We've got a technical college that wants small indoor robots for its design course: two driven wheels, autonomous, one per team. That's five a year. Each team programs its robot to follow white lines on dark carpet, find its way between 300 mm high walls and recognise signs ahead. It has to know how far off a wall is even when it is rubbing along it. It must feel a touch in front or at either front corner, and survive hitting a wall at full speed. People also grab the sensors, so reckon with a 50 N shove on anything tall.

The numbers: 0.5 m/s, 1 kg of the students' own gear on top (they fix things with M3 screws), and 12 minutes a run at about 30 W. It turns on the spot inside a 500 mm circle, stays under 330 mm high and weighs less than 6 kg, so one student can carry it. There's a 1:12 ramp on the course. The college teaches on its own computer and FPGA board, both 90 x 104 mm with M3 holes at 80 x 90, 5 V, joined by a PC/104 bus; the computer has USB. It also has chargers for 7.2 V, 3 Ah NiMH packs, 135 x 46 x 24 mm, so use those. A team must be able to kill the wheels by hand without losing the computer, and students should be able to see the works moving.

I'd like to keep materials and bought parts near €1,500 a robot, not counting the college's two boards. We're a general prototype shop: machining, sheet metal, welding, woodwork, plastics and printing in house, with outside suppliers for castings, mouldings, springs, electronics and finishing. Students will take it apart, so ordinary screws and plugs please.

**Design reasoning**

**What the course asks of the machine**

I budget 4.2 kg. Heavier bumpers and casters could bring that to about 4.6 kg, so I size with 4.6 kg plus the 1 kg payload: 5.6 kg, or 55 N. The hard cases are the foot of the ramp, a wall at 0.5 m/s, and a hand on a tall sensor.

Five robots at €1,500 is €7,500 a year. One injection mould could take half of that, so every piece made here comes from sheet, stock lengths or a printer, and none needs a mould.

**An octagon that turns in 500 mm**

The two gearmotors lie in line, and their wheel studs end 167 mm from the middle. A deck 360 mm across covers them. A square of that size has corners at 255 mm and sweeps a 509 mm circle before it has any bumper. A round deck turns well but gives hinges and flat flaps no straight edge. An octagon with 172 mm square sides has corners at 199.5 mm and keeps the straight edges.

There are two decks. Drives, packs, casters and motor boards sit below; logic, rangers and payload sit above. Four boards side by side would take a third of the upper deck, so I use the height allowance and stack them on 20 mm standoffs.

The decks are aluminium 5052, the lower 3 mm thick and the upper 2 mm. Steel would add about 470 cm³ × 5.2 g/cm³ = 2.4 kg and break the 6 kg limit. Four turned 6061 posts hold them 90 mm apart, which leaves 31 mm above the upper motor board's plugs for leads to bend.

**Drive**

On the ramp with payload, the slope takes 55/12 = 4.6 N, accelerating at 1 m/s² takes 5.6 N, and carpet drag at an assumed 5% takes 2.7 N. That is 12.9 N × 0.04 m / 2 = 0.26 N m a wheel. A bought 32 mm planetary gearmotor gives 0.35 N m rated and 0.8 N m peak. At 120 rpm an 80 mm tyre runs at 0.50 m/s.

I could give each wheel its own axle and bearings. But even with the whole 55 N on two wheels, each carries 28 N, and the gearbox is rated for 40 N of side load. The tyre's middle is only 19 mm from its face, so the gearbox carries the wheel, if its maker confirms the rating that far out.

Each gearbox bolts to a piece of 40 x 40 x 4 angle whose foot lies under the deck. A turned 7075 hub grips the shaft's flat with a set screw and drives a printed ABS wheel through a 12 mm hexagon. The solid tyre is bought and glued on.

**Keeping the tyres down on the ramp**

The packs sit behind the axle and the camera and motor boards ahead of it, so I put a ball caster at each end, 130 mm from the axle. Two rigid casters would fail at the ramp's foot: the front ball rises 130/12 = 10.8 mm and the axle hangs about 5.4 mm off the floor.

So the rear caster sits in a printed arm on a butt hinge, under a coil spring. The spring gives about 8 N at the ball on the level and about 13 N fully up. The ball can rise 11 mm before its flange meets the deck.

**Feeling a touch**

A stop at full speed takes 0.5²/(2 × 9.81) = 13 mm even at 1 g. Flaps this close to the deck have about 4 mm. They therefore report contact and soften the blow, and the rangers have to slow the robot before walls.

Three clear PETG flaps, 5 mm thick, hang on small butt hinges. Acrylic would be more likely to crack. A coil spring on a guide screw holds each flap out, with a lock nut against a folded keeper. Two polyurethane buffers on each flap meet the lower deck's edge, so the blow goes into the deck.

The front flap moves 4.0 mm at its microswitch, whose roller bottoms after 2.8 mm. A rigid flap would crush the switch. A 0.3 mm stainless leaf over a window in the flap works the roller and takes up the rest.

Hot-bent guards wrap the corners. The side guards' tails curl in between the decks, so they slide past a post in reverse.

**Seeing walls, lines and signs**

A 40 kHz transducer that rings for 1 ms is blind for 340 × 0.001 / 2 = 0.17 m. A ranger at the robot's flank would miss the wall it rubs on. The two sideways rangers therefore look across the robot, each from the far side of the middle, so a wall touching the flank is still about 243 mm away. They stand on tall folded stands, with transducers 225 mm above the floor: over the camera and below the top of the walls. Two more look ahead from low brackets.

Two reflex sensors under the lower deck read the lines. A bought USB ball webcam tilts by hand; making a camera housing would serve nobody at five a year.

**Power, boards and leads**

One 21.6 Wh pack would cover 30 W × 0.2 h = 6 Wh, but motor surges would then pull on the computer's supply. I fit two: one for the drives, one for control. The stop rocker cuts only the drives.

The control pack feeds a 5 V regulator. Each motor has its own bridge board. An interface board and a daughter board sit on the college's two boards. Motor feeds, rockers, charging lead and 5 V supply each have their own plug, while packs and motors share one type. Board-to-board leads run pin 1 to pin 1. Leads from below pass through two windows beside the stack; the packs' leads pass through a grommet.

**Building and opening it**

The lower deck gets its clinch nuts, drives, casters, floor sensors, switches, packs, motor boards and posts. The upper deck is built up separately with its flaps, lowered onto the posts and held by four M4 screws. Then the leads are plugged in and each switch is slid up to its leaf.

Packs charge in place. To swap one, unplug it at the power board, draw its lead back through the grommet and open the strap.

**Check against the brief**

- Turning circle 500 mm: met, 436 mm over the side guards and about 445 mm over the loop of one ranger's lead.
- Height 330 mm: met, about 240 mm over the top leads.
- Mass 6 kg: met on estimate, 4.2 to 4.6 kg; to be weighed.
- 0.5 m/s with 1 kg: met at 7.2 V, 0.26 N m needed against 0.35; slower as the pack runs flat.
- M3 fixing: met, a 16 mm grid of 2.5 mm holes ready to tap.
- 12 minutes at 30 W: met, as the drive pack lasts 3 Ah / 3 A = 1 h and the control pack, at 2.7 A or less, a little longer.
- 1:12 ramp: to be tested. The rear ball has about 0.3 mm of travel left at the foot, and the front guards clear the slope by about 0.4 mm. Deep carpet could use that up, so before release the guards' lower edges must be cut higher, and the shoulders of the deck's opening moved forward to give the ball more travel.
- Touch in front and at the front corners: to be tested once the switches are set. Nothing feels the rear.
- Wall at full speed: to be tested. I allow 200 N on each buffer. The same force in the middle of the front flap gives an estimated 41 MPa against about 50 at yield, which can pass only as a short blow. The blow's 5.6 kg × (0.5 m/s)² / 2 = 0.7 J is likely to go over the 200 N: at 70 Shore A a buffer has roughly 110 N/mm, so two that share the blow would reach about 280 N each. It takes deeper buffers before release.
- 50 N shove: met by the tall stands themselves, with about 112 MPa at their post holes, or 131 MPa if the push lands on the ranger board's top edge, against 5052's yield of about 160. The deck under them, the low rangers, the board stack and the display's stand are to be tested. The camera misses it: at the top of its ball, 50 N × 54 mm on the foot's 12 x 4 mm ABS neck gives 84 MPa against about 40 at yield, so it needs a stronger foot or a hoop round it. Left free and pushed sideways at a stand's top, the robot tips at about 41 N × 145 / 227 = 26 N, and sooner if pushed slantwise; the college must say whether it has to stay upright.
- Wall distance while rubbing: to be tested, since it rests on the assumed ringing time.
- Wheels off, computer on: met by separate packs and rockers.
- Visible works: met by the clear flaps and open sides.
- White lines and signs: to be tested on the course.
- The college's boards and packs: met in size, with nuts in the deck at 80 x 90 and a tray for each pack. The boards get 5 V and signals through a 40-way socket on the FPGA board, which the college has yet to confirm.
- Ordinary screws and plugs: met, except for the glued tyres, pads, buffers and edge trims, the pressed-in nuts, standoffs and inserts, and the microswitches' soldered leads with their cable ties.
- €1,500: not costed; the parts list must be priced before anything is ordered. Sheet parts without moulds, printed wheels, the bought webcam and wheels on the gearbox's own bearings serve it.

design.py (build123d, millimetres) builds the pieces and their assembly, and ends with product, the parts list, where each made piece names the folder of its shop programs. Its other words: bodies: what moves as one, the first standing still; joins: how the copies of a body hold; joints: a tree, each at 0 in the pose drawn; stops: copies that meet at the end of a range; followers: pushed along until they touch; rolls: how it runs on the floor; springs: their two ends; cables: drawn only; order: each copy with the way it comes from, and how far; show: about six seconds of the product at work; along: threaded on before the wire is fixed; bends: pressed aside as the other moves; carries: the load of its use; yearly: how many are made in a year; spec: the ratings, loads, sizes and flows of such a product; drives: what moves each axis; tools: tool points with their payload. Part 1 of 3:

FILE: design.py
"""MG3: a two-wheeled indoor robot on two octagonal decks. Its front is at -y."""

import math
from collections import defaultdict

from build123d import *


UP = (Align.CENTER, Align.CENTER, Align.MIN)
DOWN = (Align.CENTER, Align.CENTER, Align.MAX)
SIDES = (-1, 1)


def corners(x, y, about=(0, 0)):
    return [(about[0] + i * x, about[1] + j * y) for j in SIDES for i in SIDES]


def ring(d, count, start):
    return [(d / 2 * math.cos(a), d / 2 * math.sin(a)) for a in (math.radians(start + 360 * k / count) for k in range(count))]


def flat(frame, points):
    """Where points of a frame lie in plan."""
    return [tuple((frame * Pos(*p)).position)[:2] for p in points]


# ---------------------------------------------------------------- sizes

M2_CLEAR, M3_CLEAR, M4_CLEAR = 2.4, 3.4, 4.5
M2, M3, M4 = 2, 3, 4
PITCH = {M3: 0.5, M4: 0.7}
LEAD_IN = 0.5

# Chassis
DECK = 360  # across flats
DECK_SIDE = 172  # the four square sides
DECK_DIAGONAL = (DECK + DECK_SIDE) / 2 / math.sqrt(2)  # centre to a diagonal side
DECK_CORNER = 2
LOWER_Z, LOWER_T = 20, 3  # ground clearance and thickness
LOWER_TOP = LOWER_Z + LOWER_T
POST_D, POST_L = 10, 90
POST_THREAD, POST_DRILLED, POST_SINK = 10, 14, 4.6
UPPER_Z, UPPER_T = LOWER_TOP + POST_L, 2
TOP = UPPER_Z + UPPER_T
POSTS = corners(102, 94)
GRID, GRID_HOLE = 16, 2.5  # accessory holes, at the core size of M3
GRID_FIRST = (54, 14)
GRID_CLEAR = (80, 120)  # half sizes of the plain middle of the deck
WINDOW_X, WINDOW = 92, (64, 96)  # cable windows beside the stack
WINDOW_CORNER = 6
NOTCH_X, NOTCH_L = 118, 138  # wheel notches in the lower deck
SPARE_HOLES, SPARE_HOLE = corners(141, 94), 12
DECK_SLOT_AT, DECK_SLOT = (-31, 161), (16, 4)  # under the display's stand
GROMMET_AT, GROMMET_HOLE, GROMMET_BORE, GROMMET_D, GROMMET_LIP = (8, 122), 20, 15, 25, 2  # for the packs' leads
SHEET_CORNER = 3  # on the free ends of brackets and trays

# Fasteners and hinges
PAN_HEADS = {M2: (4, 1.6), M3: (5.6, 2.4), M4: (8, 3.1)}  # ISO 7045
NUTS = {M2: (4, 1.6), M3: (5.5, 2.4), M4: (7, 3.2)}  # ISO 4032
LOCK_COLLARS = {M3: (5.2, 4), M4: (6.6, 5)}  # ISO 10511
STANDOFF_AF, STANDOFF_STUD, STANDOFF_RELIEF = 5.5, 6, 0.75
CLINCH_D, CLINCH_H, CLINCH_HOLE, CLINCH_SHANK = 6.3, 1.5, 4.2, 0.9  # self-clinching nuts M3
BOARD_POST, HUB_POST = 8, 12  # self-clinching standoffs M3, from the sheet's far face
INSERT_D, INSERT_L, INSERT_HOLE_L = 4, 4, 6.5  # heat-set inserts M3
HINGE_L, HINGE_REACH, HINGE_T, KNUCKLE, HINGE_PIN = 25, 14, 1, 3.6, 1.8
HINGE_HOLE_OUT, HINGE_HOLE_PITCH = 9.5, 16
HINGE_HOLES = [(s * HINGE_HOLE_PITCH / 2, HINGE_HOLE_OUT) for s in SIDES]

# Drives
TYRE_D, TYRE_W = 80, 25
AXLE_Z = TYRE_D / 2
GEAR_FACE = 126  # from the robot's middle
GEAR_D, GEAR_L, CAN_L, ENCODER_L = 32, 33, 42, 14
OUTLET, OUTLET_X = (5, 16, 4), 6  # for the motor pair and the four encoder leads
BOSS_D, BOSS_H = 20, 2
SHAFT_D, SHAFT_FLAT, SHAFT_L, SHAFT_FLAT_L = 6, 5.5, 16, 12
GEAR_SCREWS, GEAR_THREAD = ring(26, 4, 45), 7
MOUNT_LEG, MOUNT_T, MOUNT_L = 40, 4, 64  # stock angle 40 x 40 x 4
MOUNT_Z = LOWER_Z - MOUNT_T  # its foot lies under the deck
MOUNT_AXLE = AXLE_Z - MOUNT_Z
MOUNT_BORE = BOSS_D + 0.1  # pilot for the gearbox's boss
MOUNT_BOLTS = corners(6.5, 24, (26.5, 0))
HUB_GAP = 5  # gearbox face to hub
HUB_D, HUB_COLLAR = 18, 14
HUB_HEX, HUB_HEX_L = 12, 9  # model-car wheel drive: 12 hexagon and M4 nut
HUB_STUD, HUB_RELIEF, HUB_RELIEF_D = 13, 2, 3
HUB_BORE_L, HUB_DRILL, HUB_DRILLED = 12, 5.8, 13  # bore 6 H7
SET_SCREW_Z, SET_SCREW_L = 5, 6
RIM_D, RIM_WALL = 60, 2.4
FLANGE_D, FLANGE_T = 64, 1.6
WHEEL_WEB, WHEEL_BOSS_D, WHEEL_POCKET = 5, 21, 7
WHEEL_HEX = HUB_HEX + 0.3
SPOKES, SPOKE_W = 6, 6
WHEEL_FACE = HUB_GAP + HUB_COLLAR + HUB_HEX_L + WHEEL_WEB  # gearbox face to the wheel's outer face
WASHER_T = 0.8

# Ball casters, both on the floor: the front one on a block, the rear one on a sprung arm that gives way to a sill or ramp
CASTER_Y = 130
CASTER_BALL, CASTER_CUP, CASTER_CUP_H, CASTER_OUT = 15, 24, 12, 9.5
CASTER_FLANGE, CASTER_FLANGE_T, CASTER_LIP = 46, 2, 4.4
CASTER_CIRCLE = 36
CASTER_SCREWS = ring(CASTER_CIRCLE, 3, 270)
CASTER_BOSS, CASTER_LOBE, CASTER_BORE = 31, 10, CASTER_CUP + 0.4
CASTER_DROP = LOWER_Z - CASTER_OUT  # deck to flange
ARM_PIN_Y, ARM_PIN_Z = 35, LOWER_TOP + KNUCKLE / 2
ARM_UNDER, ARM_TOP = LOWER_TOP + NUTS[M4][1], 39  # unloaded, it lies on the nut of its spring's post
ARM_POST_Y, ARM_SLOT = 95, 3.5  # the post also takes the arm's side loads
ARM_SPRING = dict(wire=0.8, outer=8, active_coils=9, free_length=29, fitted_length=18.5)  # 8 N at the ball, 13 N when right up
ARM_OPENING = [(7, -26), (17.5, -4), (25, -4), (25, 27)]  # half of it, from the ball; the flange stops under its shoulders
ARM_REACH = CASTER_Y + ARM_OPENING[1][1] - ARM_PIN_Y
ARM_LIFT = math.degrees(math.asin((ARM_PIN_Z - CASTER_OUT) / math.hypot(ARM_REACH, ARM_PIN_Z - LOWER_Z)) - math.atan2(ARM_PIN_Z - LOWER_Z, ARM_REACH))

# Battery packs of six sub-C cells, in trays
PACK, PACK_CORNER = (46, 135, 24), 11
PACKS = [(s * 48, 103) for s in SIDES]
TRAY_T, TRAY_H, TRAY_PLAY = 1.5, 14, 0.5
TRAY_W = PACK[0] + 2 * (TRAY_PLAY + TRAY_T)
TRAY_SIDE_L, TRAY_STOP_W = 120, 30
TRAY_FRONT = -PACK[1] / 2 - TRAY_PLAY - 2 * TRAY_T
TRAY_SCREWS = [(0, s * 45) for s in SIDES]
PAD_W, PAD_T, PAD_HOLE = 40, 5, 8  # pressed by a third, it still keeps the pack off the screws' heads
STRAP_W, STRAP_T = 20, 1.2
STRAP_SLOT = (3, STRAP_W + 3)

# Bumpers. Each has a frame on its hinge pin: x along the pin, y inward, z up.
FLAP_T, FLAP_CORNER, FLAP_LEAN = 5, 1.5, 4
FLAP_FACE = KNUCKLE / 2 + FLAP_T  # pin to the flap's outer face
FRONT_DROP = 18  # standoffs that carry the front hinges
FRONT_PIN = (183.5, UPPER_Z - FRONT_DROP - KNUCKLE / 2)  # out from the middle, height
FRONT_HINGE_X, FRONT_W, FRONT_TOP, FRONT_H = 62, 154, -2, 84
SIDE_PIN = (190, UPPER_Z - KNUCKLE / 2)
SIDE_HINGE_X, SIDE_FROM, SIDE_TO, SIDE_TOP, SIDE_H = 31, -44, 62, 3.5, 101
BUFFER_D, BUFFER_TIP, BUFFER_H, BUFFER_ROUND = 12, 9.3, 6, 1.8  # soft pads that meet the lower deck's edge and take the blow
FRONT_BUFFERS, SIDE_BUFFERS = (-64, 64), (-37, 55)
GUARD_T = 2
# A guard's curves: the angle of each, and the straight after it
FRONT_GUARD = dict(start=58, flat=19, radius=24, curves=[(60, 6)], taper=0, height=86, screw=12, rows=[-35.5, 35.5])
SIDE_GUARD = dict(start=37, flat=17, radius=22, curves=[(45, 16), (25, 28)], taper=10, height=104, screw=11, rows=[-43.5, 0, 43.5])
SIDE_GUARD_TOP = -1  # its second curve leads in between the decks, so that it can't hook on a door post
TRIM_W, TRIM_WALL = 7, 1.5

# A spring on a guide screw holds each flap out, with the screw's nut against a keeper under one hinge
KEEPER_T, KEEPER_Y, KEEPER_FOOT, KEEPER_LEG = 1.5, 21.5, 16.5, 34  # KEEPER_Y: from the pin to its corner
KEEPER_SLOT_AT, KEEPER_SLOT = 27, 3.5  # a slot for either hand
GUIDE_DOWN = 26
KEEPER_BACK = (Rot(FLAP_LEAN, 0, 0) * Pos(0, KEEPER_Y, KNUCKLE / 2 - HINGE_T)).position.Y  # from the pin, square to the flap
FLAP_SPRING = dict(wire=0.5, outer=5, active_coils=16, free_length=26, fitted_length=round(KEEPER_BACK - KEEPER_T - NUTS[M3][1] + KNUCKLE / 2, 2))

# Subminiature microswitch with roller lever, holes 9.5 apart. It trips 2.0 in and bottoms 2.8 in; a leaf spring on the flap works it
# and takes up the rest of the flap's stroke. Each switch is slid in its slots until its roller is just free of the leaf.
SWITCH_SET, ROLLER_GAP = 1.5, 0.2
SWITCH = (19.8, 10.2, 6.4)
SWITCH_BELOW, SWITCH_PITCH, SWITCH_HOLE, SWITCH_PLUNGER = 2.9, 9.5, 2.35, -2.5
SWITCH_TABS, SWITCH_TAB_L = (-8, 0.8, 8), 6.4
LEVER_PIVOT, LEVER_L, LEVER_W, LEVER_LIFT, LEVER_SWING = (-8.6, 7.6), 16, 3.6, 12.5, 10.5
ROLLER_D, ROLLER_W, ROLLER_RISE = 4.8, 3, 3.4
SWITCH_FREE = (Pos(*LEVER_PIVOT) * Rot(0, 0, LEVER_LIFT) * Pos(LEVER_L, ROLLER_RISE)).position.Y + ROLLER_D / 2
LEAF_T, LEAF_W, LEAF_L, LEAF_FOOT = 0.3, 12, 31, 9  # LEAF_L: from its screws to its tip
LEAF_X, LEAF_Z = -21, LOWER_TOP + 7  # its lower screw
LEAF_HOLES = [(0, 0), (0, LEAF_FOOT)]
LEAF_WINDOW = (26, LEAF_W + 2)  # in the flap, for the leaf to bend into

TIE_W, TIE_T, TIE_SPAN, TIE_ROOM, TIE_HEAD = 2.5, 1, 7, 2.2, (5, 4.7, 3.6)  # cable ties

# Connectors: ways, length, width, socket height, height with the plug in
CONNECTORS = {
    "2-way": (2, 7.4, 5.8, 7, 10),  # JST XH, 2.5 pitch
    "3-way": (3, 9.9, 5.8, 7, 10),
    "4-way": (4, 12.4, 5.8, 7, 10),
    "Signal": (3, 7.9, 4.5, 6, 8),  # JST PH, 2.0 pitch: to the motor boards' inputs
    "Ribbon": (10, 20.3, 8.9, 9, 14),  # IDC box header, 2.54 pitch
    # Each kind of power lead has a plug of its own
    "Power": (2, 7.9, 8.5, 9.4, 16),  # JST VH, 3.96 pitch: packs and motors
    "Feed": (3, 11.8, 8.5, 9.4, 16),  # JST VH with the middle way empty: to the motor boards
    "Switch": (4, 15.8, 8.5, 9.4, 16),  # JST VH: both rockers
    "Inlet": (2, 10, 8.5, 9.4, 16),  # JST NV, 5.0 pitch: the charging lead
    "Logic": (2, 9.6, 5.4, 12.8, 22),  # Mini-Fit Jr.: 5 V
}
VH_PITCH, NV_PITCH, LOGIC_PITCH, SIGNAL_PITCH, HEAVY_HOLE = 3.96, 5, 5.5, 2, 1.7
HEAVY_PINS = {"Power": VH_PITCH, "Feed": VH_PITCH, "Switch": VH_PITCH, "Inlet": NV_PITCH}
SIDE_ENTRY = {"2-way": 2.2, "3-way": 2.2, "4-way": 2.2, "Ribbon": 3.1}  # from the pins to the back of a lying socket
SOCKET_WALL, SOCKET_FLOOR, PLUG_PLAY, PLUG_BARB = 0.8, 1.5, 0.1, 0.4

# Circuit boards: outline and holes about the middle; sockets as kind, x, y, turn
BOARD_T, BOARD_HOLE, BOARD_CORNER = 1.6, 3.2, 1.5
STACK_AT, STACK_GAP, STACK_TOP_POST = (0, -12), 20, 15
STACK_BOARD, STACK_HOLES = (90, 104), corners(40, 45)
# Stacking connectors, two rows at 2.54: the computer's PC/104 bus to the FPGA board, and that board's lines to the two above it
HOST_AT, HOST_PINS, BUS_AT, BUS_PINS = (0, 38), 32, (0, -33), 20
PIN_PITCH, PIN, PIN_HOLE = 2.54, 0.64, 1
BUS_W, BUS_H, BUS_DEPTH, BUS_TAIL = 5, 16, 8, 12.2
HEADER_H, HEADER_PIN, HEADER_TAIL = 2.5, 6, 3
INTERFACE_SOCKETS = {  # lying, with their mouths at the board's edges
    "right bumper": ("2-way", -11, -42.5, 0), "front bumper": ("2-way", -1, -42.5, 0),
    "hub": ("Ribbon", 32.5, -16, 90), "left encoder": ("4-way", 35.5, 8, 90), "left floor": ("3-way", 35.5, 26, 90),
    "display": ("4-way", -35.5, -31, 270), "right encoder": ("4-way", -35.5, 8, 270), "right floor": ("3-way", -35.5, 26, 270),
}
DAUGHTER_SOCKETS = {
    "supply": ("Logic", 14, 38, 0), "sense": ("2-way", 29, 38, 0), "start": ("3-way", -36, 27, 90),
    "right motor": ("Signal", -36, 11, 90), "left motor": ("Signal", -36, -6, 90), "left bumper": ("2-way", -34, -21, 90),
}
USB_AT, USB_SHELL, USB_NOSE, USB_PLUG = (38, -31), (14, 14, 7), (12, 4.5), (16, 8, 22)  # USB A, on the computer
LAN_AT, LAN_SHELL, LAN_NOSE, LAN_PLUG = (-35, 22), (20, 16, 13.5), (11.7, 8), (14, 11, 16)  # RJ45
PLUG_DEPTH, PLUG_BOOT, PLUG_GRIP = 9, 6, 0.04
MOTOR_BOARD, MOTOR_BOARD_AT, MOTOR_HOLES = (90, 64), (0, -130), corners(39, 27)
MOTOR_STANDOFFS = (10, 30)
MOTOR_SOCKETS = {"supply": ("Feed", -26, 25, 0), "signal": ("Signal", -8, 26, 0), "motor": ("Power", 14, 25, 0)}
POWER_BOARD, POWER_BOARD_AT, POWER_HOLES = (84, 68), (8, 84), corners(37, 29)
POWER_STANDOFF = 10
POWER_SOCKETS = {
    "drive pack": ("Power", -12, 27, 0), "charge": ("Inlet", 7.5, 27, 0), "control pack": ("Power", 25, 27, 0), "rockers": ("Switch", 5, 3, 0),
    "right motor": ("Feed", -35, 12, 90), "left motor": ("Feed", -35, -4, 90), "logic": ("Logic", -2, -27, 0), "sense": ("2-way", 22, -28, 0),
}
SELECTOR_AT, SELECTOR_PITCH = (5, 16), 4.7  # the slide switch that gives the charging lead to one pack, the other or neither
START_BOARD, START_BOARD_AT, START_HOLES = (38, 28), (-147, 63), [(s * 10, 6) for s in SIDES]
START_SOCKETS = {"lead": ("3-way", 0, 7, 90)}
FLOOR_BOARD, FLOOR_BOARDS, FLOOR_HOLES = (36, 26), [(s * 72, -110) for s in SIDES], [(s * 13, 5) for s in SIDES]
FLOOR_SOCKETS = {"lead": ("3-way", 0, 6, 0)}  # on the board's back, in a hole of the deck
FLOOR_LEAD_HOLE = 13
FLOOR_EYE, FLOOR_EYE_H = (0, -6), 7  # reflex sensor TCRT5000, with a range of 15
FLOOR_CLIP, FLOOR_CLIP_PITCH = 2.5, 3.8  # holes for its two clips

# Ultrasonic rangers. Each has a frame at the foot of its bracket's face: y backward, z up.
SONAR_BOARD, SONAR_HOLES = (50, 70), corners(20, 13.5, (0, -16))
SONAR_SOCKETS = {"lead": ("4-way", -19, -16, 90)}
TRANSDUCER_D, TRANSDUCER_L = 16, 12
TRANSDUCERS = [(s * 10, 25) for s in SIDES]
BRACKET_T, BRACKET_W, BRACKET_FOOT, BRACKET_H = 2, 52, 26, 45
BRACKET_SCREWS = [(s * 16, 19) for s in SIDES]
STAND_T, STAND_H, STAND_LIP = 2.5, 112, 12
STAND_WINDOW, STAND_SHELF_W, STAND_SHELF_Z = (20, 50), 15, 48
STAND_SILL = STAND_SHELF_Z - 3 * STAND_T  # one thickness under the shelf's bend
LOW_SONAR_Z, HIGH_SONAR_Z = 41, 85  # middle of the board above the deck
LOW_SONARS = [Pos(s * 158, -20, TOP) for s in SIDES]
HIGH_SONARS = [Pos(s * 68, s * 133, TOP) * Rot(0, 0, -s * 90) for s in SIDES]
HUB_BOARD, HUB_BOARD_SHIFT = (88, 42), (-6, -16)  # from the middle of the ranger that carries it
HUB_POSTS = corners(20, 5, (0, HUB_BOARD_SHIFT[1]))
HUB_BOARD_HOLES = [(x - HUB_BOARD_SHIFT[0], y - HUB_BOARD_SHIFT[1]) for x, y in HUB_POSTS]
HUB_SOCKETS = {
    "stack": ("Ribbon", -32, 15, 0), "front": ("4-way", -37, 2, 90), "rear": ("4-way", -28, 2, 90),
    "left": ("4-way", -37, -12, 90), "right": ("4-way", -28, -12, 90),
}

# Display on its clear stand
DISPLAY_AT = (-31, 172)  # the stand's rear face
DISPLAY_STAND_W, DISPLAY_STAND_H, DISPLAY_STAND_FOOT, DISPLAY_STAND_LIP, DISPLAY_STAND_T = 102, 67, 36, 12, 3
DISPLAY_FOOT_SCREWS = [(s * 14, -17) for s in SIDES]
DISPLAY, DISPLAY_MIDDLE = (92, 38, 12), (4, 35)
DISPLAY_SCREWS, DISPLAY_THREAD = corners(41, 14), 8
SCREEN = (66, 18, 1)  # faces the rear

# Web camera
CAMERA_D, CAMERA_RING_D = 50, 31
CAMERA_PIVOT, CAMERA_RISE = (0, -124, TOP + 16), 21  # knuckle, and the ball's centre above it
CAMERA_DIP, CAMERA_SWING = 12, 20
CAMERA_FOOT, CAMERA_FOOT_Y = (40, 68, 7), -146
CAMERA_BAND, CAMERA_SEAM = 20, 0.6  # the middle band between its two side shells
CAMERA_TONGUE, CAMERA_HINGE = (22, 4), 10  # the foot's clip hinge, at its front end
CAMERA_SCREWS = [(s * 8, -156) for s in SIDES]
CAMERA_NECK, CAMERA_KNUCKLE = (12, 4), 9

# Rocker switches 21 x 15, in cut-outs of 19.2 x 13 (0.2 longer in sheet over 1.5)
ROCKER, ROCKER_CUT, ROCKER_DEPTH, ROCKER_TILT = (21, 15, 2), (19.4, 13), 12.5, 10
ROCKER_TABS, ROCKER_TAB_L = (0, 7), 7.5
ROCKERS = {"stop": (126, 61), "control": (36, 131)}
CHARGE_PLUG = (14, 9, 46)
CHARGE_PLUG_AT = Pos(12, 175.5, 190) * Rot(0, 7, 0) * Rot(0, 0, 180)
SPARE_PLUG_AT = Pos(-112, 74, TOP + LAN_PLUG[1] / 2) * Rot(0, 0, 70) * Rot(90, 0, 0)  # the network cable's free end

DRIVES = [Rot(0, 0, turn) * Location(Plane((GEAR_FACE, 0, AXLE_Z), (0, 0, 1), (1, 0, 0))) for turn in (0, 180)]
MOUNTS = [Rot(0, 0, turn) * Pos(-GEAR_FACE - MOUNT_T, 0, MOUNT_Z) for turn in (180, 0)]
CASTERS = [Rot(0, 0, turn) * Pos(0, CASTER_Y, CASTER_OUT) for turn in (180, 0)]
ARM_HINGE = Pos(0, ARM_PIN_Y, ARM_PIN_Z) * Rot(180, 0, 0)
FLOOR_SENSORS = [Pos(x, y, LOWER_TOP - BOARD_POST) * Rot(0, 180, 0) for x, y in FLOOR_BOARDS]


class Bumper:
    """A flap's frames and the places on it. hand: 1 as its piece is drawn, -1 if flap and leaf are turned over; the switch is turned over at 1."""

    def __init__(self, turn, pin, hinge_x, edge, buffers, hand):
        (out, z), lean = pin, math.radians(FLAP_LEAN)
        self.hand = hand
        self.fixed = Rot(0, 0, turn) * Pos(0, -out, z)
        self.hung = self.fixed * Rot(-FLAP_LEAN, 0, 0)
        self.hinges = [s * hand * hinge_x for s in SIDES]  # the first has the keeper
        self.screws = [x + s * hand * HINGE_HOLE_PITCH / 2 for x in self.hinges for s in SIDES]
        self.guide = (self.screws[1], -GUIDE_DOWN)
        self.leaf_down = round(z - LEAF_Z)
        self.leaf_screws = [(hand * LEAF_X, y - self.leaf_down) for _, y in LEAF_HOLES]
        self.buffers = [(hand * x, -round(z - LOWER_Z - LOWER_T / 2)) for x in buffers]
        leaf = NUTS[M3][1] + LEAF_T - KNUCKLE / 2  # the leaf's face and the buffers' tips, inward of the pin
        tip = BUFFER_H - KNUCKLE / 2
        roller = out - leaf / math.cos(lean) + (z - LOWER_TOP - (SWITCH[2] + ROLLER_W) / 2) * math.tan(lean) - ROLLER_GAP
        self.seat = Rot(0, 0, turn + 180) * Pos(0, roller - SWITCH_FREE, LOWER_TOP)
        self.switch = self.seat * Pos(0, 0, SWITCH[2]) * Rot(0, 180, 0) if hand > 0 else self.seat
        self.travel = round(FLAP_LEAN - math.degrees(math.asin(tip / math.hypot(out - edge, z - LOWER_TOP)) - math.atan2(out - edge, z - LOWER_TOP)), 2)


FRONT = Bumper(0, FRONT_PIN, FRONT_HINGE_X, DECK / 2, FRONT_BUFFERS, 1)
RIGHT, LEFT = (Bumper(s * 45, SIDE_PIN, SIDE_HINGE_X, DECK_DIAGONAL, SIDE_BUFFERS, s) for s in SIDES)
BUMPERS = {"front": FRONT, "right": RIGHT, "left": LEFT}
SWITCH_SCREWS = [(s * SWITCH_PITCH / 2, 0) for s in SIDES]
TIES = {  # they hold the switches' leads, which run along y, before the solder tags
    "front": Pos(27, -150, LOWER_TOP) * Rot(0, 0, -85),
    **{name: BUMPERS[name].seat * Pos(-BUMPERS[name].hand * sum(SWITCH_TABS[:2]) / 2, -21) * Rot(0, 0, 180) for name in ("right", "left")},
}

# Self-clinching nuts and standoffs, by the face of the deck that they stand on
UPPER_NUTS_ABOVE = [p for b in BUMPERS.values() for p in flat(b.fixed, [(x, HINGE_HOLE_OUT) for x in b.screws])]
UPPER_NUTS_BELOW = [
    *flat(Pos(*STACK_AT), STACK_HOLES), *flat(Pos(*POWER_BOARD_AT), POWER_HOLES), *flat(Pos(*DISPLAY_AT), DISPLAY_FOOT_SCREWS),
    *(p for f in LOW_SONARS + HIGH_SONARS for p in flat(f, BRACKET_SCREWS)),
]
START_POSTS = flat(Pos(*START_BOARD_AT), START_HOLES)
LOWER_NUTS_ABOVE = flat(CASTERS[0], CASTER_SCREWS)
LOWER_NUTS_BELOW = [*flat(Pos(*MOTOR_BOARD_AT), MOTOR_HOLES), *flat(ARM_HINGE, HINGE_HOLES), *(p for at in PACKS for p in flat(Pos(*at), TRAY_SCREWS))]
FLOOR_POSTS = [p for f in FLOOR_SENSORS for p in flat(f, FLOOR_HOLES)]
UPPER_CLINCHED = UPPER_NUTS_ABOVE + UPPER_NUTS_BELOW + START_POSTS
LOWER_CLINCHED = LOWER_NUTS_ABOVE + LOWER_NUTS_BELOW + FLOOR_POSTS


def grid_holes():
    """The accessory grid along both sides of the upper deck, less the places that other holes and openings take."""
    reach, web = DECK / 2 - 5, 5
    points = [p for x in range(GRID_FIRST[0], int(reach), GRID) for y in range(GRID_FIRST[1], int(reach), GRID) for p in corners(x, y)]
    openings = [((s * WINDOW_X, 0), WINDOW) for s in SIDES] + [(at, ROCKER_CUT) for at in ROCKERS.values()]
    return [
        (x, y) for x, y in points
        if (abs(x) > GRID_CLEAR[0] or abs(y) > GRID_CLEAR[1]) and (abs(x) + abs(y)) / math.sqrt(2) < DECK_DIAGONAL - 2 * web
        and all(math.dist((x, y), p) > web + M3 for p in POSTS + CAMERA_SCREWS + UPPER_CLINCHED)
        and all(abs(x - at[0]) > size[0] / 2 + web or abs(y - at[1]) > size[1] / 2 + web for at, size in openings)
    ]


# ---------------------------------------------------------------- chassis and drive


def octagon():
    a, b = DECK / 2, DECK_SIDE / 2
    with BuildSketch() as outline:
        Polygon((-b, -a), (b, -a), (a, -b), (a, b), (b, a), (-b, a), (-a, b), (-a, -b), align=None)
        fillet(outline.vertices(), DECK_CORNER)
    return outline.sketch


def make_upper_deck():
    with BuildPart() as deck:
        with BuildSketch():
            add(octagon())
            with GridLocations(2 * WINDOW_X, 0, 2, 1):
                RectangleRounded(*WINDOW, WINDOW_CORNER, mode=Mode.SUBTRACT)
            with Locations(*ROCKERS.values()):
                Rectangle(*ROCKER_CUT, mode=Mode.SUBTRACT)
            with Locations(DECK_SLOT_AT):
                SlotOverall(*DECK_SLOT, mode=Mode.SUBTRACT)
        extrude(amount=UPPER_T)
        for points, d in ((POSTS, M4_CLEAR), (CAMERA_SCREWS, M3_CLEAR), (UPPER_CLINCHED, CLINCH_HOLE), ([GROMMET_AT], GROMMET_HOLE), (grid_holes(), GRID_HOLE)):
            with Locations(*points):
                Hole(d / 2)
    return deck.part


def arm_opening():
    with BuildSketch() as opening:
        with Locations((0, CASTER_Y)):
            Polygon(*ARM_OPENING, *[(-x, y) for x, y in reversed(ARM_OPENING)], align=None)
        fillet(opening.vertices(), DECK_CORNER)
    return opening.sketch


def make_lower_deck():
    with BuildPart() as deck:
        with BuildSketch():
            add(octagon())
            with GridLocations(DECK, 0, 2, 1):
                RectangleRounded(DECK - 2 * NOTCH_X, NOTCH_L, WINDOW_CORNER, mode=Mode.SUBTRACT)
            with Locations(*PACKS), GridLocations(TRAY_W + STRAP_SLOT[0], 0, 2, 1):  # for the straps
                Rectangle(*STRAP_SLOT, mode=Mode.SUBTRACT)
            add(arm_opening(), mode=Mode.SUBTRACT)
            for bumper in BUMPERS.values():  # to set the switches in
                with Locations(Pos(0, 0, -LOWER_TOP) * bumper.seat), Locations(*SWITCH_SCREWS):
                    SlotCenterToCenter(2 * SWITCH_SET, M2_CLEAR, rotation=90, mode=Mode.SUBTRACT)
        extrude(amount=LOWER_T)
        for points, d in (
            (SPARE_HOLES, SPARE_HOLE),
            ([p for f in TIES.values() for p in flat(f, [(s * TIE_SPAN / 2, 0) for s in SIDES])], M3_CLEAR),
            ([*POSTS, (0, ARM_POST_Y), *(p for f in MOUNTS for p in flat(f, MOUNT_BOLTS))], M4_CLEAR),
            (LOWER_CLINCHED, CLINCH_HOLE),
            ([(0, -CASTER_Y)], CASTER_BORE),
            ([p for f in FLOOR_SENSORS for p in flat(f, [FLOOR_SOCKETS["lead"][1:3]])], FLOOR_LEAD_HOLE),
        ):
            with Locations(*points):
                Hole(d / 2)
    return deck.part


def make_post():
    with BuildPart() as post:
        Cylinder(POST_D / 2, POST_L, align=UP)
        chamfer(post.edges().filter_by(GeomType.CIRCLE), LEAD_IN)
        with Locations(Pos(0, 0, POST_L), Rot(180, 0, 0)):
            CounterSinkHole(M4 / 2, POST_SINK / 2, POST_THREAD, 90)
            Hole((M4 - PITCH[M4]) / 2, POST_DRILLED)
    return post.part


def make_motor_mount():
    with BuildPart() as mount:
        with BuildSketch(Plane.XZ):
            Rectangle(MOUNT_LEG, MOUNT_T, align=Align.MIN)
            Rectangle(MOUNT_T, MOUNT_LEG, align=Align.MIN)
        extrude(amount=MOUNT_L / 2, both=True)
        with Locations(Plane.YZ.offset(MOUNT_T)), Locations((0, MOUNT_AXLE)):
            Hole(MOUNT_BORE / 2, MOUNT_T)
            Cone(MOUNT_BORE / 2, MOUNT_BORE / 2 + LEAD_IN, LEAD_IN, align=DOWN, mode=Mode.SUBTRACT)
            with Locations(*GEAR_SCREWS):
                Hole(M3_CLEAR / 2, MOUNT_T)
        with Locations(*MOUNT_BOLTS):
            Hole(M4_CLEAR / 2)
    return mount.part


def make_hub():
    shoulder = HUB_COLLAR + HUB_HEX_L
    with BuildPart() as hub:
        Cylinder(HUB_D / 2, HUB_COLLAR, align=UP)
        chamfer(hub.edges().group_by(Axis.Z)[0], LEAD_IN)
        with BuildSketch(Plane.XY.offset(HUB_COLLAR)):
            RegularPolygon(HUB_HEX / 2, 6, major_radius=False)
        extrude(amount=HUB_HEX_L)
        with Locations((0, 0, shoulder)):
            Cylinder(HUB_RELIEF_D / 2, HUB_RELIEF, align=UP)
        with Locations((0, 0, shoulder + HUB_RELIEF)):
            Cylinder(M4 / 2, HUB_STUD - HUB_RELIEF, align=UP)
        chamfer(hub.edges().group_by(Axis.Z)[-1], LEAD_IN)
        with Locations(Rot(180, 0, 0)):
            CounterSinkHole(SHAFT_D / 2, SHAFT_D / 2 + LEAD_IN, HUB_BORE_L, 90)
            Hole(HUB_DRILL / 2, HUB_DRILLED)
        with Locations(Pos(0, 0, SET_SCREW_Z) * Rot(0, 90, 0)):
            Cylinder(M4 / 2, HUB_D, align=UP, mode=Mode.SUBTRACT)
    return hub.part


def make_wheel():
    """Its outer face lies on z = 0."""
    with BuildPart() as wheel:
        Cylinder(FLANGE_D / 2, FLANGE_T, align=UP)
        Cylinder(RIM_D / 2, FLANGE_T + TYRE_W, align=UP)
        chamfer(wheel.edges().group_by(Axis.Z)[-1], LEAD_IN)
        Hole(RIM_D / 2 - RIM_WALL)
        with BuildSketch():
            with PolarLocations(0, SPOKES):
                Rectangle(RIM_D / 2 - RIM_WALL / 2, SPOKE_W, align=(Align.MIN, Align.CENTER))
        extrude(amount=WHEEL_WEB)
        Cylinder(WHEEL_BOSS_D / 2, WHEEL_WEB + WHEEL_POCKET, align=UP)
        with BuildSketch(Plane.XY.offset(WHEEL_WEB)):
            RegularPolygon(WHEEL_HEX / 2, 6, major_radius=False)
        extrude(amount=WHEEL_POCKET, mode=Mode.SUBTRACT)
        mouth = wheel.edges().filter_by(GeomType.LINE).filter_by_position(Axis.Z, WHEEL_WEB + WHEEL_POCKET - 0.1, WHEEL_WEB + WHEEL_POCKET + 0.1)
        chamfer(mouth.filter_by(lambda e: math.hypot(e.center().X, e.center().Y) < WHEEL_HEX), LEAD_IN)
        Hole(M4_CLEAR / 2)
    return wheel.part


def caster_boss():
    with BuildSketch() as boss:
        Circle(CASTER_BOSS / 2)
        with PolarLocations(CASTER_CIRCLE / 4, len(CASTER_SCREWS), 270):
            SlotCenterToCenter(CASTER_CIRCLE / 2, CASTER_LOBE)
        fillet(boss.vertices().filter_by(lambda v: math.hypot(v.X, v.Y) < CASTER_CIRCLE / 2), SHEET_CORNER)
    return boss.sketch


def make_caster_block():
    with BuildPart() as block:
        extrude(caster_boss(), amount=CASTER_DROP)
        with Locations(Rot(180, 0, 0)):
            CounterSinkHole(CASTER_BORE / 2, CASTER_BORE / 2 + LEAD_IN, counter_sink_angle=90)
        with Locations(*CASTER_SCREWS):
            Hole(M3_CLEAR / 2)
    return block.part


def make_caster_arm():
    """The caster's flange lies on z = 0, and the hinge on the arm's front end."""
    root = ARM_PIN_Y + KNUCKLE / 2 - CASTER_Y
    with BuildPart() as arm:
        extrude(caster_boss(), amount=ARM_TOP - CASTER_OUT)
        with Locations((0, root, ARM_UNDER - CASTER_OUT)):
            Box(HINGE_L, -root, ARM_TOP - ARM_UNDER, align=(Align.CENTER, Align.MIN, Align.MIN))
        with BuildSketch():
            with Locations((0, ARM_POST_Y + 1 - CASTER_Y)):
                SlotCenterToCenter(ARM_SLOT, M4_CLEAR, rotation=90)
        extrude(amount=ARM_TOP, mode=Mode.SUBTRACT)
        with Locations(Rot(180, 0, 0)):
            CounterSinkHole(CASTER_BORE / 2, CASTER_BORE / 2 + LEAD_IN, CASTER_CUP_H + LEAD_IN, 90)
        with Locations(*arm_inserts()):
            Hole(INSERT_D / 2, INSERT_HOLE_L)
    return arm.part


def arm_inserts():
    """The mouths of the arm's five inserts: three for the caster, two for the hinge."""
    end = Pos(0, ARM_PIN_Y + KNUCKLE / 2 - CASTER_Y, ARM_PIN_Z - CASTER_OUT) * Rot(90, 0, 0)
    return [Pos(*p) * Rot(180, 0, 0) for p in CASTER_SCREWS] + [end * Pos(*p) for p in HINGE_HOLES]


def coil(wire, outer, fitted_length, **_):
    return make_sleeve(outer, outer - 2 * wire, fitted_length)


def make_caster_spring():
    return coil(**ARM_SPRING)


def folded(points, t):
    """The section of a folded strip: its outer face runs through the points, turning left, with an inner radius of one thickness."""
    with BuildSketch() as section:
        with BuildLine():
            FilletPolyline(*points, radius=2 * t)
            offset(amount=t, side=Side.LEFT, closed=False, mode=Mode.ADD)
            ends = [Vector(*points[0]), Vector(*points[-1])]
            ways = [(Vector(*points[1]) - ends[0]).normalized(), (ends[1] - Vector(*points[-2])).normalized()]
            for end, way in zip(ends, ways):
                Line(end, end + Vector(-way.Y, way.X) * t)
        make_face()
    return section.sketch


def make_battery_tray():
    half = TRAY_W / 2
    with BuildPart() as tray:
        with BuildSketch(Plane.XZ):
            add(folded([(-half, TRAY_H), (-half, 0), (half, 0), (half, TRAY_H)], TRAY_T))
        extrude(amount=TRAY_SIDE_L / 2, both=True)
        with BuildSketch(Plane.YZ):  # the stop at the front end
            add(folded([(TRAY_FRONT, TRAY_H), (TRAY_FRONT, 0), (0, 0)], TRAY_T))
        extrude(amount=TRAY_STOP_W / 2, both=True)
        fillet(free_corners(tray, TRAY_T, lambda at: at.Z > TRAY_H - TRAY_T), SHEET_CORNER)
        with Locations(*TRAY_SCREWS):
            Hole(M3_CLEAR / 2)
    return tray.part


def make_battery_pad():
    with BuildPart() as pad:
        with BuildSketch():
            RectangleRounded(PAD_W, TRAY_SIDE_L, 3)
            with Locations(*TRAY_SCREWS):
                Circle(PAD_HOLE / 2, mode=Mode.SUBTRACT)
        extrude(amount=PAD_T)
    return pad.part


# ---------------------------------------------------------------- bumpers and stands


def guard_screws(guard, top):
    """A guard's two screws on its flap, from the hinge pin: they take its upper two holes."""
    return [(guard["start"] + guard["screw"], top - guard["height"] / 2 + row) for row in guard["rows"][:-3:-1]]


def flap(bumper, x0, x1, top, height, holes):
    """A bumper flap, with the hinge pin's line on y = 0."""
    with BuildPart() as plate:
        with BuildSketch():
            with Locations(((x0 + x1) / 2, top - height / 2)):
                RectangleRounded(x1 - x0, height, FLAP_CORNER)
            with Locations((0, -bumper.leaf_down)):
                RectangleRounded(*LEAF_WINDOW, SHEET_CORNER, mode=Mode.SUBTRACT)
        extrude(amount=FLAP_T)
        with Locations(*[(x, -HINGE_HOLE_OUT) for x in bumper.screws], bumper.guide, *bumper.leaf_screws, *holes):
            Hole(M3_CLEAR / 2)
    return plate.part


def make_front_bumper():
    x, y = guard_screws(FRONT_GUARD, FRONT_TOP)[1]
    return flap(FRONT, -FRONT_W / 2, FRONT_W / 2, FRONT_TOP, FRONT_H, [(-x, y), (x, y)])


def make_side_bumper():
    return flap(LEFT, SIDE_FROM, SIDE_TO, SIDE_TOP, SIDE_H, guard_screws(SIDE_GUARD, SIDE_GUARD_TOP))


def make_switch_leaf():
    with BuildPart() as leaf:
        with BuildSketch() as outline:
            with Locations((-LEAF_FOOT / 2, -LEAF_W / 2)):
                Rectangle(LEAF_L + LEAF_FOOT / 2, LEAF_W, align=Align.MIN)
                Rectangle(LEAF_FOOT, LEAF_W / 2 + 1.5 * LEAF_FOOT, align=Align.MIN)
            fillet(outline.vertices(), FLAP_CORNER)
        extrude(amount=LEAF_T)
        with Locations(*LEAF_HOLES):
            Hole(M3_CLEAR / 2)
    return leaf.part


def make_flap_keeper():
    """Its foot lies on z = 0, and its leg leans as the flap does."""
    leg = Rot(-FLAP_LEAN, 0, 0)
    tip = (leg * Pos(0, 0, KEEPER_LEG)).position
    with BuildPart() as keeper:
        with BuildSketch(Plane.YZ):
            add(folded([(tip.Y, tip.Z), (0, 0), (KEEPER_FOOT, 0)], KEEPER_T))
        extrude(amount=HINGE_L / 2, both=True)
        fillet(free_corners(keeper, KEEPER_T, lambda at: at.Z > tip.Z - KEEPER_T or at.Y > KEEPER_FOOT - KEEPER_T), SHEET_CORNER)
        with BuildSketch(Plane(leg * Rot(90, 0, 0))):
            with Locations(*[(x, KEEPER_SLOT_AT) for x, _ in HINGE_HOLES]):
                SlotCenterToCenter(KEEPER_SLOT, M3_CLEAR, rotation=90)
        extrude(amount=-KEEPER_T, mode=Mode.SUBTRACT)
        with Locations(*[(x, KEEPER_Y - y) for x, y in HINGE_HOLES]):
            Hole(M3_CLEAR / 2, KEEPER_T)
    return keeper.part


def make_flap_spring():
    return coil(**FLAP_SPRING)


def corner_guard(flat, radius, curves, taper, height, screw, rows, **_):
    """A sheet bent round a corner: its outer face starts on z = 0 and curls toward +z. Turned over, it serves the other side."""
    with BuildPart() as guard:
        Box(flat, height, GUARD_T, align=(Align.MIN, Align.CENTER, Align.MIN))
        edge = Pos(flat, 0, 0)
        for k, (angle, straight) in enumerate(curves, 1):
            centre = edge * Pos(0, 0, radius + GUARD_T)
            with BuildSketch(Plane(edge * Rot(0, 90, 0))):
                Rectangle(GUARD_T, height, align=(Align.MAX, Align.CENTER))
            revolve(axis=Axis(centre.position, (0, -1, 0)), revolution_arc=angle)
            edge = centre * Rot(0, -angle, 0) * Pos(0, 0, -radius - GUARD_T)
            tip = height / 2 - taper * (k == len(curves))
            with BuildSketch(Plane(edge)):
                Polygon((0, -height / 2), (straight, -tip), (straight, tip), (0, height / 2), align=None)
            extrude(amount=GUARD_T)
            edge *= Pos(straight, 0, 0)
        with Locations(*[(screw, row) for row in rows]):
            Hole(M3_CLEAR / 2, GUARD_T)
    return guard.part


def make_front_guard():
    return corner_guard(**FRONT_GUARD)


def make_side_guard():
    return corner_guard(**SIDE_GUARD)


def trim_section():
    a, b, slot = -TRIM_WALL, TRIM_W - TRIM_WALL, GUARD_T / 2
    return [(a, -slot - TRIM_WALL), (b, -slot - TRIM_WALL), (b, -slot), (0, -slot), (0, slot), (b, slot), (b, slot + TRIM_WALL), (a, slot + TRIM_WALL)]


def make_edge_trim():
    with BuildPart() as trim:
        with BuildSketch():
            Polygon(*trim_section(), align=None)
        extrude(amount=SIDE_GUARD["height"] / 2, both=True)
    return trim.part


def free_corners(part, t, ends):
    """The edges across a sheet's thickness at its free ends, which a test on their middle picks out."""
    return part.edges().filter_by(GeomType.LINE).filter_by(lambda e: abs(e.length - t) < 0.01 and ends(e.center()))


BRACKET_POSTS = [(x, LOW_SONAR_Z + y) for x, y in SONAR_HOLES + HUB_POSTS]
STAND_POSTS = [(x, HIGH_SONAR_Z + y) for x, y in SONAR_HOLES]


def sonar_support(points, t, posts):
    with BuildPart() as support:
        with BuildSketch(Plane.YZ):
            add(folded(points, t))
        extrude(amount=BRACKET_W / 2, both=True)
        fillet(free_corners(support, t, lambda at: any(math.dist((at.Y, at.Z), p) < t for p in (points[0], points[-1]))), SHEET_CORNER)
        with Locations(Plane.XZ), Locations(*posts):
            Hole(CLINCH_HOLE / 2, t)
        with Locations(*BRACKET_SCREWS):
            Hole(M3_CLEAR / 2, t)
    return support.part


def make_sonar_bracket():
    return sonar_support([(0, BRACKET_H), (0, 0), (BRACKET_FOOT, 0)], BRACKET_T, BRACKET_POSTS)


def make_sonar_stand():
    with BuildPart() as stand:
        add(sonar_support([(STAND_LIP, STAND_H), (0, STAND_H), (0, 0), (BRACKET_FOOT, 0)], STAND_T, STAND_POSTS))
        with BuildSketch(Plane.XZ):
            with Locations((0, STAND_SILL)):
                Rectangle(*STAND_WINDOW, align=(Align.CENTER, Align.MIN))
        extrude(amount=-STAND_T, mode=Mode.SUBTRACT)
        with BuildSketch(Plane.YZ):  # a shelf folded out of the window
            add(folded([(STAND_LIP, STAND_SHELF_Z), (0, STAND_SHELF_Z), (0, STAND_SILL)], STAND_T))
        extrude(amount=STAND_SHELF_W / 2, both=True)
    return stand.part


def make_display_stand():
    with BuildPart() as stand:
        with BuildSketch(Plane.YZ):
            add(folded([(-DISPLAY_STAND_FOOT, 0), (0, 0), (0, DISPLAY_STAND_H), (-DISPLAY_STAND_LIP, DISPLAY_STAND_H)], DISPLAY_STAND_T))
        extrude(amount=DISPLAY_STAND_W / 2, both=True)
        with Locations(Plane.XZ), Locations(DISPLAY_MIDDLE), Locations(*DISPLAY_SCREWS):
            Hole(M3_CLEAR / 2, DISPLAY_STAND_T)
        with Locations(*DISPLAY_FOOT_SCREWS):
            Hole(M3_CLEAR / 2, DISPLAY_STAND_T)
    return stand.part


# ---------------------------------------------------------------- circuit boards


def row(count, pitch, frame=Pos()):
    return flat(frame, [((k - (count - 1) / 2) * pitch, 0) for k in range(count)])


def heavy_pins(sockets):
    return [p for kind, x, y, turn in sockets.values() if kind in HEAVY_PINS for p in row(CONNECTORS[kind][0], HEAVY_PINS[kind], Pos(x, y) * Rot(0, 0, turn))]


def pin_rows(count, at=(0, 0)):
    return [p for s in SIDES for p in row(count, PIN_PITCH, Pos(at[0], at[1] + s * PIN_PITCH / 2))]


def bare_board(size, holes, pins=(), pin_hole=HEAVY_HOLE):
    with BuildPart() as board:
        with BuildSketch():
            RectangleRounded(*size, BOARD_CORNER)
            with Locations(*holes):
                Circle(BOARD_HOLE / 2, mode=Mode.SUBTRACT)
            if pins:
                with Locations(*pins):
                    Circle(pin_hole / 2, mode=Mode.SUBTRACT)
        extrude(amount=BOARD_T)
    return board.part


def make_sonar_board():
    return bare_board(SONAR_BOARD, SONAR_HOLES)


def make_hub_board():
    return bare_board(HUB_BOARD, HUB_BOARD_HOLES)


def make_motor_board():
    return bare_board(MOTOR_BOARD, MOTOR_HOLES, heavy_pins(MOTOR_SOCKETS))


def make_power_board():
    return bare_board(POWER_BOARD, POWER_HOLES, heavy_pins(POWER_SOCKETS) + row(3, SELECTOR_PITCH, Pos(*SELECTOR_AT)))


def make_interface_board():
    return bare_board(STACK_BOARD, STACK_HOLES, pin_rows(BUS_PINS, BUS_AT), PIN_HOLE)


def make_daughter_board():
    return bare_board(STACK_BOARD, STACK_HOLES, pin_rows(BUS_PINS, BUS_AT), PIN_HOLE)


def make_start_board():
    return bare_board(START_BOARD, START_HOLES)


def make_floor_sensor_board():
    return bare_board(FLOOR_BOARD, FLOOR_HOLES, row(2, FLOOR_CLIP_PITCH, Pos(*FLOOR_EYE) * Rot(0, 0, 90)), FLOOR_CLIP)


# ---------------------------------------------------------------- bought units


def make_gearbox():
    with BuildPart() as box:
        Cylinder(GEAR_D / 2, GEAR_L, align=DOWN)
        chamfer(box.edges().filter_by(GeomType.CIRCLE), 0.4)
        with BuildSketch(Plane.XY.offset(-GEAR_THREAD - 1), Plane.XY.offset(2 - GEAR_L)):  # joints of the ring gear
            Circle(GEAR_D / 2)
            Circle(GEAR_D / 2 - 0.4, mode=Mode.SUBTRACT)
        extrude(amount=0.5, mode=Mode.SUBTRACT)
        Cylinder(BOSS_D / 2, BOSS_H, align=UP)
        with Locations(*GEAR_SCREWS):
            Hole(M3 / 2, GEAR_THREAD)
        Hole(SHAFT_D / 2 + 0.05, GEAR_THREAD)
    return box.part


def make_motor():
    with BuildPart() as motor:
        with Locations((0, 0, -GEAR_L)):
            Cylinder(GEAR_D / 2 - 0.5, CAN_L, align=DOWN)
        fillet(motor.edges().group_by(Axis.Z)[0], 1)
    return motor.part


def make_encoder():
    tail = -GEAR_L - CAN_L
    with BuildPart() as encoder:
        with Locations((0, 0, tail)):
            Cylinder(GEAR_D / 2 - 2, ENCODER_L, align=DOWN)
        fillet(encoder.edges().group_by(Axis.Z)[0], 1.5)
        with Locations((OUTLET_X, 0, tail - ENCODER_L)):
            Box(*OUTLET, align=DOWN)
    return encoder.part


def make_motor_shaft():
    with BuildPart() as shaft:
        with Locations((0, 0, SHAFT_L)):
            Cylinder(SHAFT_D / 2, SHAFT_L + GEAR_THREAD, align=DOWN)
        chamfer(shaft.edges().group_by(Axis.Z)[-1], 0.4)
        with Locations((SHAFT_FLAT, 0, SHAFT_L)):
            Box(SHAFT_D, SHAFT_D, SHAFT_FLAT_L, align=DOWN, mode=Mode.SUBTRACT)
    return shaft.part


def make_tyre():
    with BuildPart() as tyre:
        Cylinder(TYRE_D / 2, TYRE_W, align=UP)
        fillet(tyre.edges().filter_by(GeomType.CIRCLE), 4)
        with BuildSketch(*[Plane.XY.offset(TYRE_W / 2 + s * 4 - 0.75) for s in SIDES]):  # tread grooves
            Circle(TYRE_D / 2)
            Circle(TYRE_D / 2 - 1, mode=Mode.SUBTRACT)
        extrude(amount=1.5, mode=Mode.SUBTRACT)
        Hole(RIM_D / 2 + 0.02)
    return tyre.part


def make_caster_housing():
    middle = CASTER_BALL / 2 - CASTER_OUT
    mouth = math.sqrt(CASTER_BALL**2 / 4 - (middle + CASTER_LIP) ** 2)
    with BuildPart() as housing:
        Cylinder(CASTER_CUP / 2, CASTER_CUP_H, align=UP)
        fillet(housing.edges().group_by(Axis.Z)[-1], 3)
        Cylinder(CASTER_FLANGE / 2, CASTER_FLANGE_T, align=DOWN)
        Cone(mouth + 0.9, CASTER_CUP / 2 + 0.5, CASTER_LIP, align=DOWN)
        with Locations((0, 0, middle)):
            Sphere(CASTER_BALL / 2 + 0.1, mode=Mode.SUBTRACT)
        with Locations(*CASTER_SCREWS):
            Hole(M3_CLEAR / 2)
    return housing.part


def make_caster_ball():
    with BuildPart() as ball:
        with Locations((0, 0, CASTER_BALL / 2 - CASTER_OUT)):
            Sphere(CASTER_BALL / 2)
    return ball.part


def make_battery_pack():
    with BuildPart() as pack:
        with BuildSketch(Plane.XZ):
            with Locations((0, PACK[2] / 2)):
                RectangleRounded(PACK[0], PACK[2], PACK_CORNER)
        extrude(amount=PACK[1] / 2, both=True)
        chamfer(pack.faces().filter_by(Axis.Y).edges(), 1)
    return pack.part


def make_battery_strap():
    """It runs under the deck, up through two slots, over the tray's rims and round the pack; z = 0 is the deck's underside."""
    r, rim = PACK_CORNER, LOWER_T + TRAY_H
    shoulder = Vector(PACK[0] / 2 - r, LOWER_T + TRAY_T + PAD_T + PACK[2] - r)
    reach = Vector(TRAY_W / 2, rim) - shoulder
    touch = math.atan2(reach.Y, reach.X) + math.acos(r / reach.length)
    with BuildPart() as strap:
        with BuildSketch(Plane.XZ):
            with BuildLine():
                run = Polyline((0, 0), (TRAY_W / 2, 0), (TRAY_W / 2, rim), shoulder + Vector(math.cos(touch), math.sin(touch)) * r)
                over = RadiusArc(run @ 1, shoulder + Vector(0, r), -r)
                Line(over @ 1, (0, shoulder.Y + r))
                mirror(about=Plane.YZ)
            room = make_face()
            offset(amount=STRAP_T)
            add(room, mode=Mode.SUBTRACT)
        extrude(amount=STRAP_W / 2, both=True)
    return strap.part


def make_cable_tie():
    """Drawn closed through two holes of the lower deck, whose top is z = 0."""
    a = (TIE_SPAN - TIE_T) / 2
    with BuildPart() as tie:
        with BuildSketch(Plane.XZ):
            room = Polygon((-a, -LOWER_T), (a, -LOWER_T), (a, 0), (1, TIE_ROOM), (-1, TIE_ROOM), (-a, 0), align=None)
            offset(amount=TIE_T)
            add(room, mode=Mode.SUBTRACT)
        extrude(amount=TIE_W / 2, both=True)
        with Locations((0, 0, -LOWER_T)):
            Box(*TIE_HEAD, align=DOWN)
    return tie.part

def make_buffer():
    """Its adhesive face lies on z = 0."""
    with BuildPart() as pad:
        Cone(BUFFER_D / 2, BUFFER_TIP / 2, BUFFER_H, align=UP)
        fillet(pad.edges().group_by(Axis.Z)[-1], BUFFER_ROUND)
    return pad.part


def make_grommet():
    """The deck's top is z = 0."""
    with BuildPart() as grommet:
        with Locations((0, 0, 0), (0, 0, -UPPER_T - GROMMET_LIP)):
            Cylinder(GROMMET_D / 2, GROMMET_LIP, align=UP)
        fillet(grommet.edges().filter_by(GeomType.CIRCLE), 0.4 * GROMMET_LIP)
        Cylinder(GROMMET_HOLE / 2, UPPER_T, align=DOWN)
        Hole(GROMMET_BORE / 2)
    return grommet.part


def hinge_leaf(knuckles, back):
    """A leaf along +y from a pin along x, with its back toward back * z."""
    pitch = HINGE_L / 3
    with BuildPart() as leaf:
        with Locations((0, HINGE_REACH, back * (KNUCKLE - HINGE_T) / 2)):
            Box(HINGE_L, HINGE_REACH - KNUCKLE / 2 - 0.4, HINGE_T, align=(Align.CENTER, Align.MAX, Align.CENTER))
        fillet(leaf.edges().filter_by(Axis.Z).group_by(Axis.Y)[-1], 1)
        for k in knuckles:
            wide = pitch - 0.2 * (k == 0)
            with Locations((k * pitch, KNUCKLE / 2, back * (KNUCKLE - HINGE_T) / 2)):
                Box(wide, KNUCKLE, HINGE_T)
            with Locations((k * pitch, 0, 0)):
                Cylinder(KNUCKLE / 2, wide, rotation=(0, 90, 0))
        with Locations(*HINGE_HOLES):
            Hole(M3_CLEAR / 2)
    return leaf.part


def make_hinge_fixed_leaf():
    with BuildPart() as leaf:
        add(hinge_leaf(SIDES, 1))
        Cylinder(HINGE_PIN / 2, HINGE_L, rotation=(0, 90, 0))
    return leaf.part


def make_hinge_moving_leaf():
    with BuildPart() as leaf:
        add(hinge_leaf([0], -1))
        Cylinder(HINGE_PIN / 2 + 0.03, HINGE_L, rotation=(0, 90, 0), mode=Mode.SUBTRACT)
    return leaf.part


def make_microswitch_case():
    length, high, thick = SWITCH
    top = high - SWITCH_BELOW
    with BuildPart() as case:
        with Locations((0, top - high / 2)):
            Box(*SWITCH, align=UP)
        chamfer(case.edges().filter_by(Axis.Z), 0.4)
        with Locations(*SWITCH_SCREWS):
            Hole(SWITCH_HOLE / 2)
        with Locations((SWITCH_PLUNGER, top - 1.4, thick / 2)):
            Box(2.9, 2.8, 2.1, mode=Mode.SUBTRACT)
        with Locations((*LEVER_PIVOT, thick / 2)):
            Cylinder(0.65, LEVER_W + 0.2, mode=Mode.SUBTRACT)
    return case.part


def make_microswitch_lever():
    under = (SWITCH_PLUNGER - LEVER_PIVOT[0]) * math.tan(math.radians(LEVER_LIFT)) + LEVER_PIVOT[1] - 0.1
    foot = SWITCH[1] - SWITCH_BELOW - 1
    with BuildPart() as lever:
        with Locations(Pos(*LEVER_PIVOT, SWITCH[2] / 2) * Rot(0, 0, LEVER_LIFT)):
            Cylinder(0.6, LEVER_W)
            with Locations((LEVER_L / 2, 0)):
                Box(LEVER_L, 0.3, LEVER_W)
            with Locations(*[(LEVER_L, ROLLER_RISE / 2 + 0.3, s * (LEVER_W / 2 - 0.15)) for s in SIDES]):
                Box(2, ROLLER_RISE + 0.9, 0.3)
            with Locations((LEVER_L, ROLLER_RISE)):
                Cylinder(ROLLER_D / 2, ROLLER_W)
                Cylinder(0.6, LEVER_W + 0.4)
        with Locations((SWITCH_PLUNGER, (under + foot) / 2, SWITCH[2] / 2)):
            Cylinder(1, under - foot, rotation=(90, 0, 0))
    return lever.part


def make_microswitch_terminals():
    with BuildPart() as tabs:
        with Locations(*[(x, -SWITCH_BELOW - SWITCH_TAB_L / 2, SWITCH[2] / 2) for x in SWITCH_TABS]):
            Box(0.5, SWITCH_TAB_L, 3.2)
    return tabs.part


def make_rocker_housing():
    body = (ROCKER_CUT[0] - 0.5, ROCKER_CUT[1] - 0.3)
    with BuildPart() as housing:
        Box(*ROCKER, align=UP)
        fillet(housing.edges().filter_by(Axis.Z), 1)
        chamfer(housing.faces().sort_by(Axis.Z)[-1].edges(), 0.5)
        Box(*body, ROCKER_DEPTH, align=DOWN)
        with BuildSketch(Plane.XZ):  # snap wedges
            end = body[0] / 2 - 0.05
            Polygon((end, -0.8), (end, -8), (end + 0.75, -2.9), align=None)
            mirror(about=Plane.YZ)
        extrude(amount=3, both=True)
        with Locations((0, 0, -4.6)):
            Box(body[0] - 2, body[1] - 1.4, ROCKER_DEPTH, align=UP, mode=Mode.SUBTRACT)
        with Locations((0, 0, ROCKER[2] / 2)):
            Cylinder(0.65, body[1] - 0.5, rotation=(90, 0, 0), mode=Mode.SUBTRACT)
        with Locations(*[(x, 0, -ROCKER_DEPTH) for x in ROCKER_TABS]):
            Box(0.8, 4.8, ROCKER_TAB_L, align=DOWN)
    return housing.part


def make_rocker():
    r, slope = ROCKER_CUT[0] / 2 - 1.4, math.tan(math.radians(ROCKER_TILT))
    pivot = Plane(Pos(0, 0, ROCKER[2] / 2) * Rot(0, -ROCKER_TILT, 0) * Rot(90, 0, 0))
    with BuildPart() as rocker:
        with BuildSketch(pivot):
            Circle(r)
            Polygon((0, 1.3), (-r, 1.3 + r * slope), (-r, -2), (r, -2), (r, 1.3 + r * slope), align=None, mode=Mode.INTERSECT)
        extrude(amount=ROCKER_CUT[1] / 2 - 1, both=True)
        with Locations(pivot):
            Cylinder(0.6, ROCKER_CUT[1] - 0.9)
    return rocker.part


def make_transducer():
    with BuildPart() as can:
        Cylinder(TRANSDUCER_D / 2, TRANSDUCER_L, align=UP)
        fillet(can.edges().group_by(Axis.Z)[-1], 0.6)
        with Locations((0, 0, TRANSDUCER_L)):
            Hole(TRANSDUCER_D / 2 - 1.2, 1.5)
    return can.part


def make_transducer_mesh():
    with BuildPart() as mesh:
        with Locations((0, 0, TRANSDUCER_L - 1.5)):
            Cylinder(TRANSDUCER_D / 2 - 1.2, 0.8, align=UP)
    return mesh.part


def make_camera_foot():
    _, y, z = CAMERA_PIVOT
    with BuildPart() as foot:
        with BuildSketch():
            with Locations((0, CAMERA_FOOT_Y)):
                RectangleRounded(*CAMERA_FOOT[:2], 5)
        extrude(amount=CAMERA_FOOT[2])
        fillet(foot.edges().group_by(Axis.Z)[-1], 2)
        with Locations((0, CAMERA_FOOT_Y - CAMERA_FOOT[1] / 2)):  # the clip's hinge: a tongue between two cheeks
            with GridLocations(CAMERA_TONGUE[0] + CAMERA_FOOT[0], 0, 2, 1):
                Box(CAMERA_FOOT[0], 2 * CAMERA_TONGUE[1], CAMERA_FOOT[2], align=UP, mode=Mode.SUBTRACT)
            with GridLocations(CAMERA_TONGUE[0] + CAMERA_SEAM, 0, 2, 1):
                Box(CAMERA_SEAM, 2 * CAMERA_HINGE, CAMERA_FOOT[2], align=UP, mode=Mode.SUBTRACT)
        with Locations((0, y)):
            Box(*CAMERA_NECK, z - TOP, align=UP)
        with Locations((0, y, z - TOP)):
            Cylinder(CAMERA_KNUCKLE / 2, CAMERA_NECK[0], rotation=(0, 90, 0))
        with Locations(*CAMERA_SCREWS):
            Hole(M3_CLEAR / 2)
    return foot.part


CAMERA_FACE = Plane.XZ.offset(math.sqrt(CAMERA_D**2 - CAMERA_RING_D**2) / 2).shift_origin((0, -math.sqrt(CAMERA_D**2 - CAMERA_RING_D**2) / 2, CAMERA_RISE))
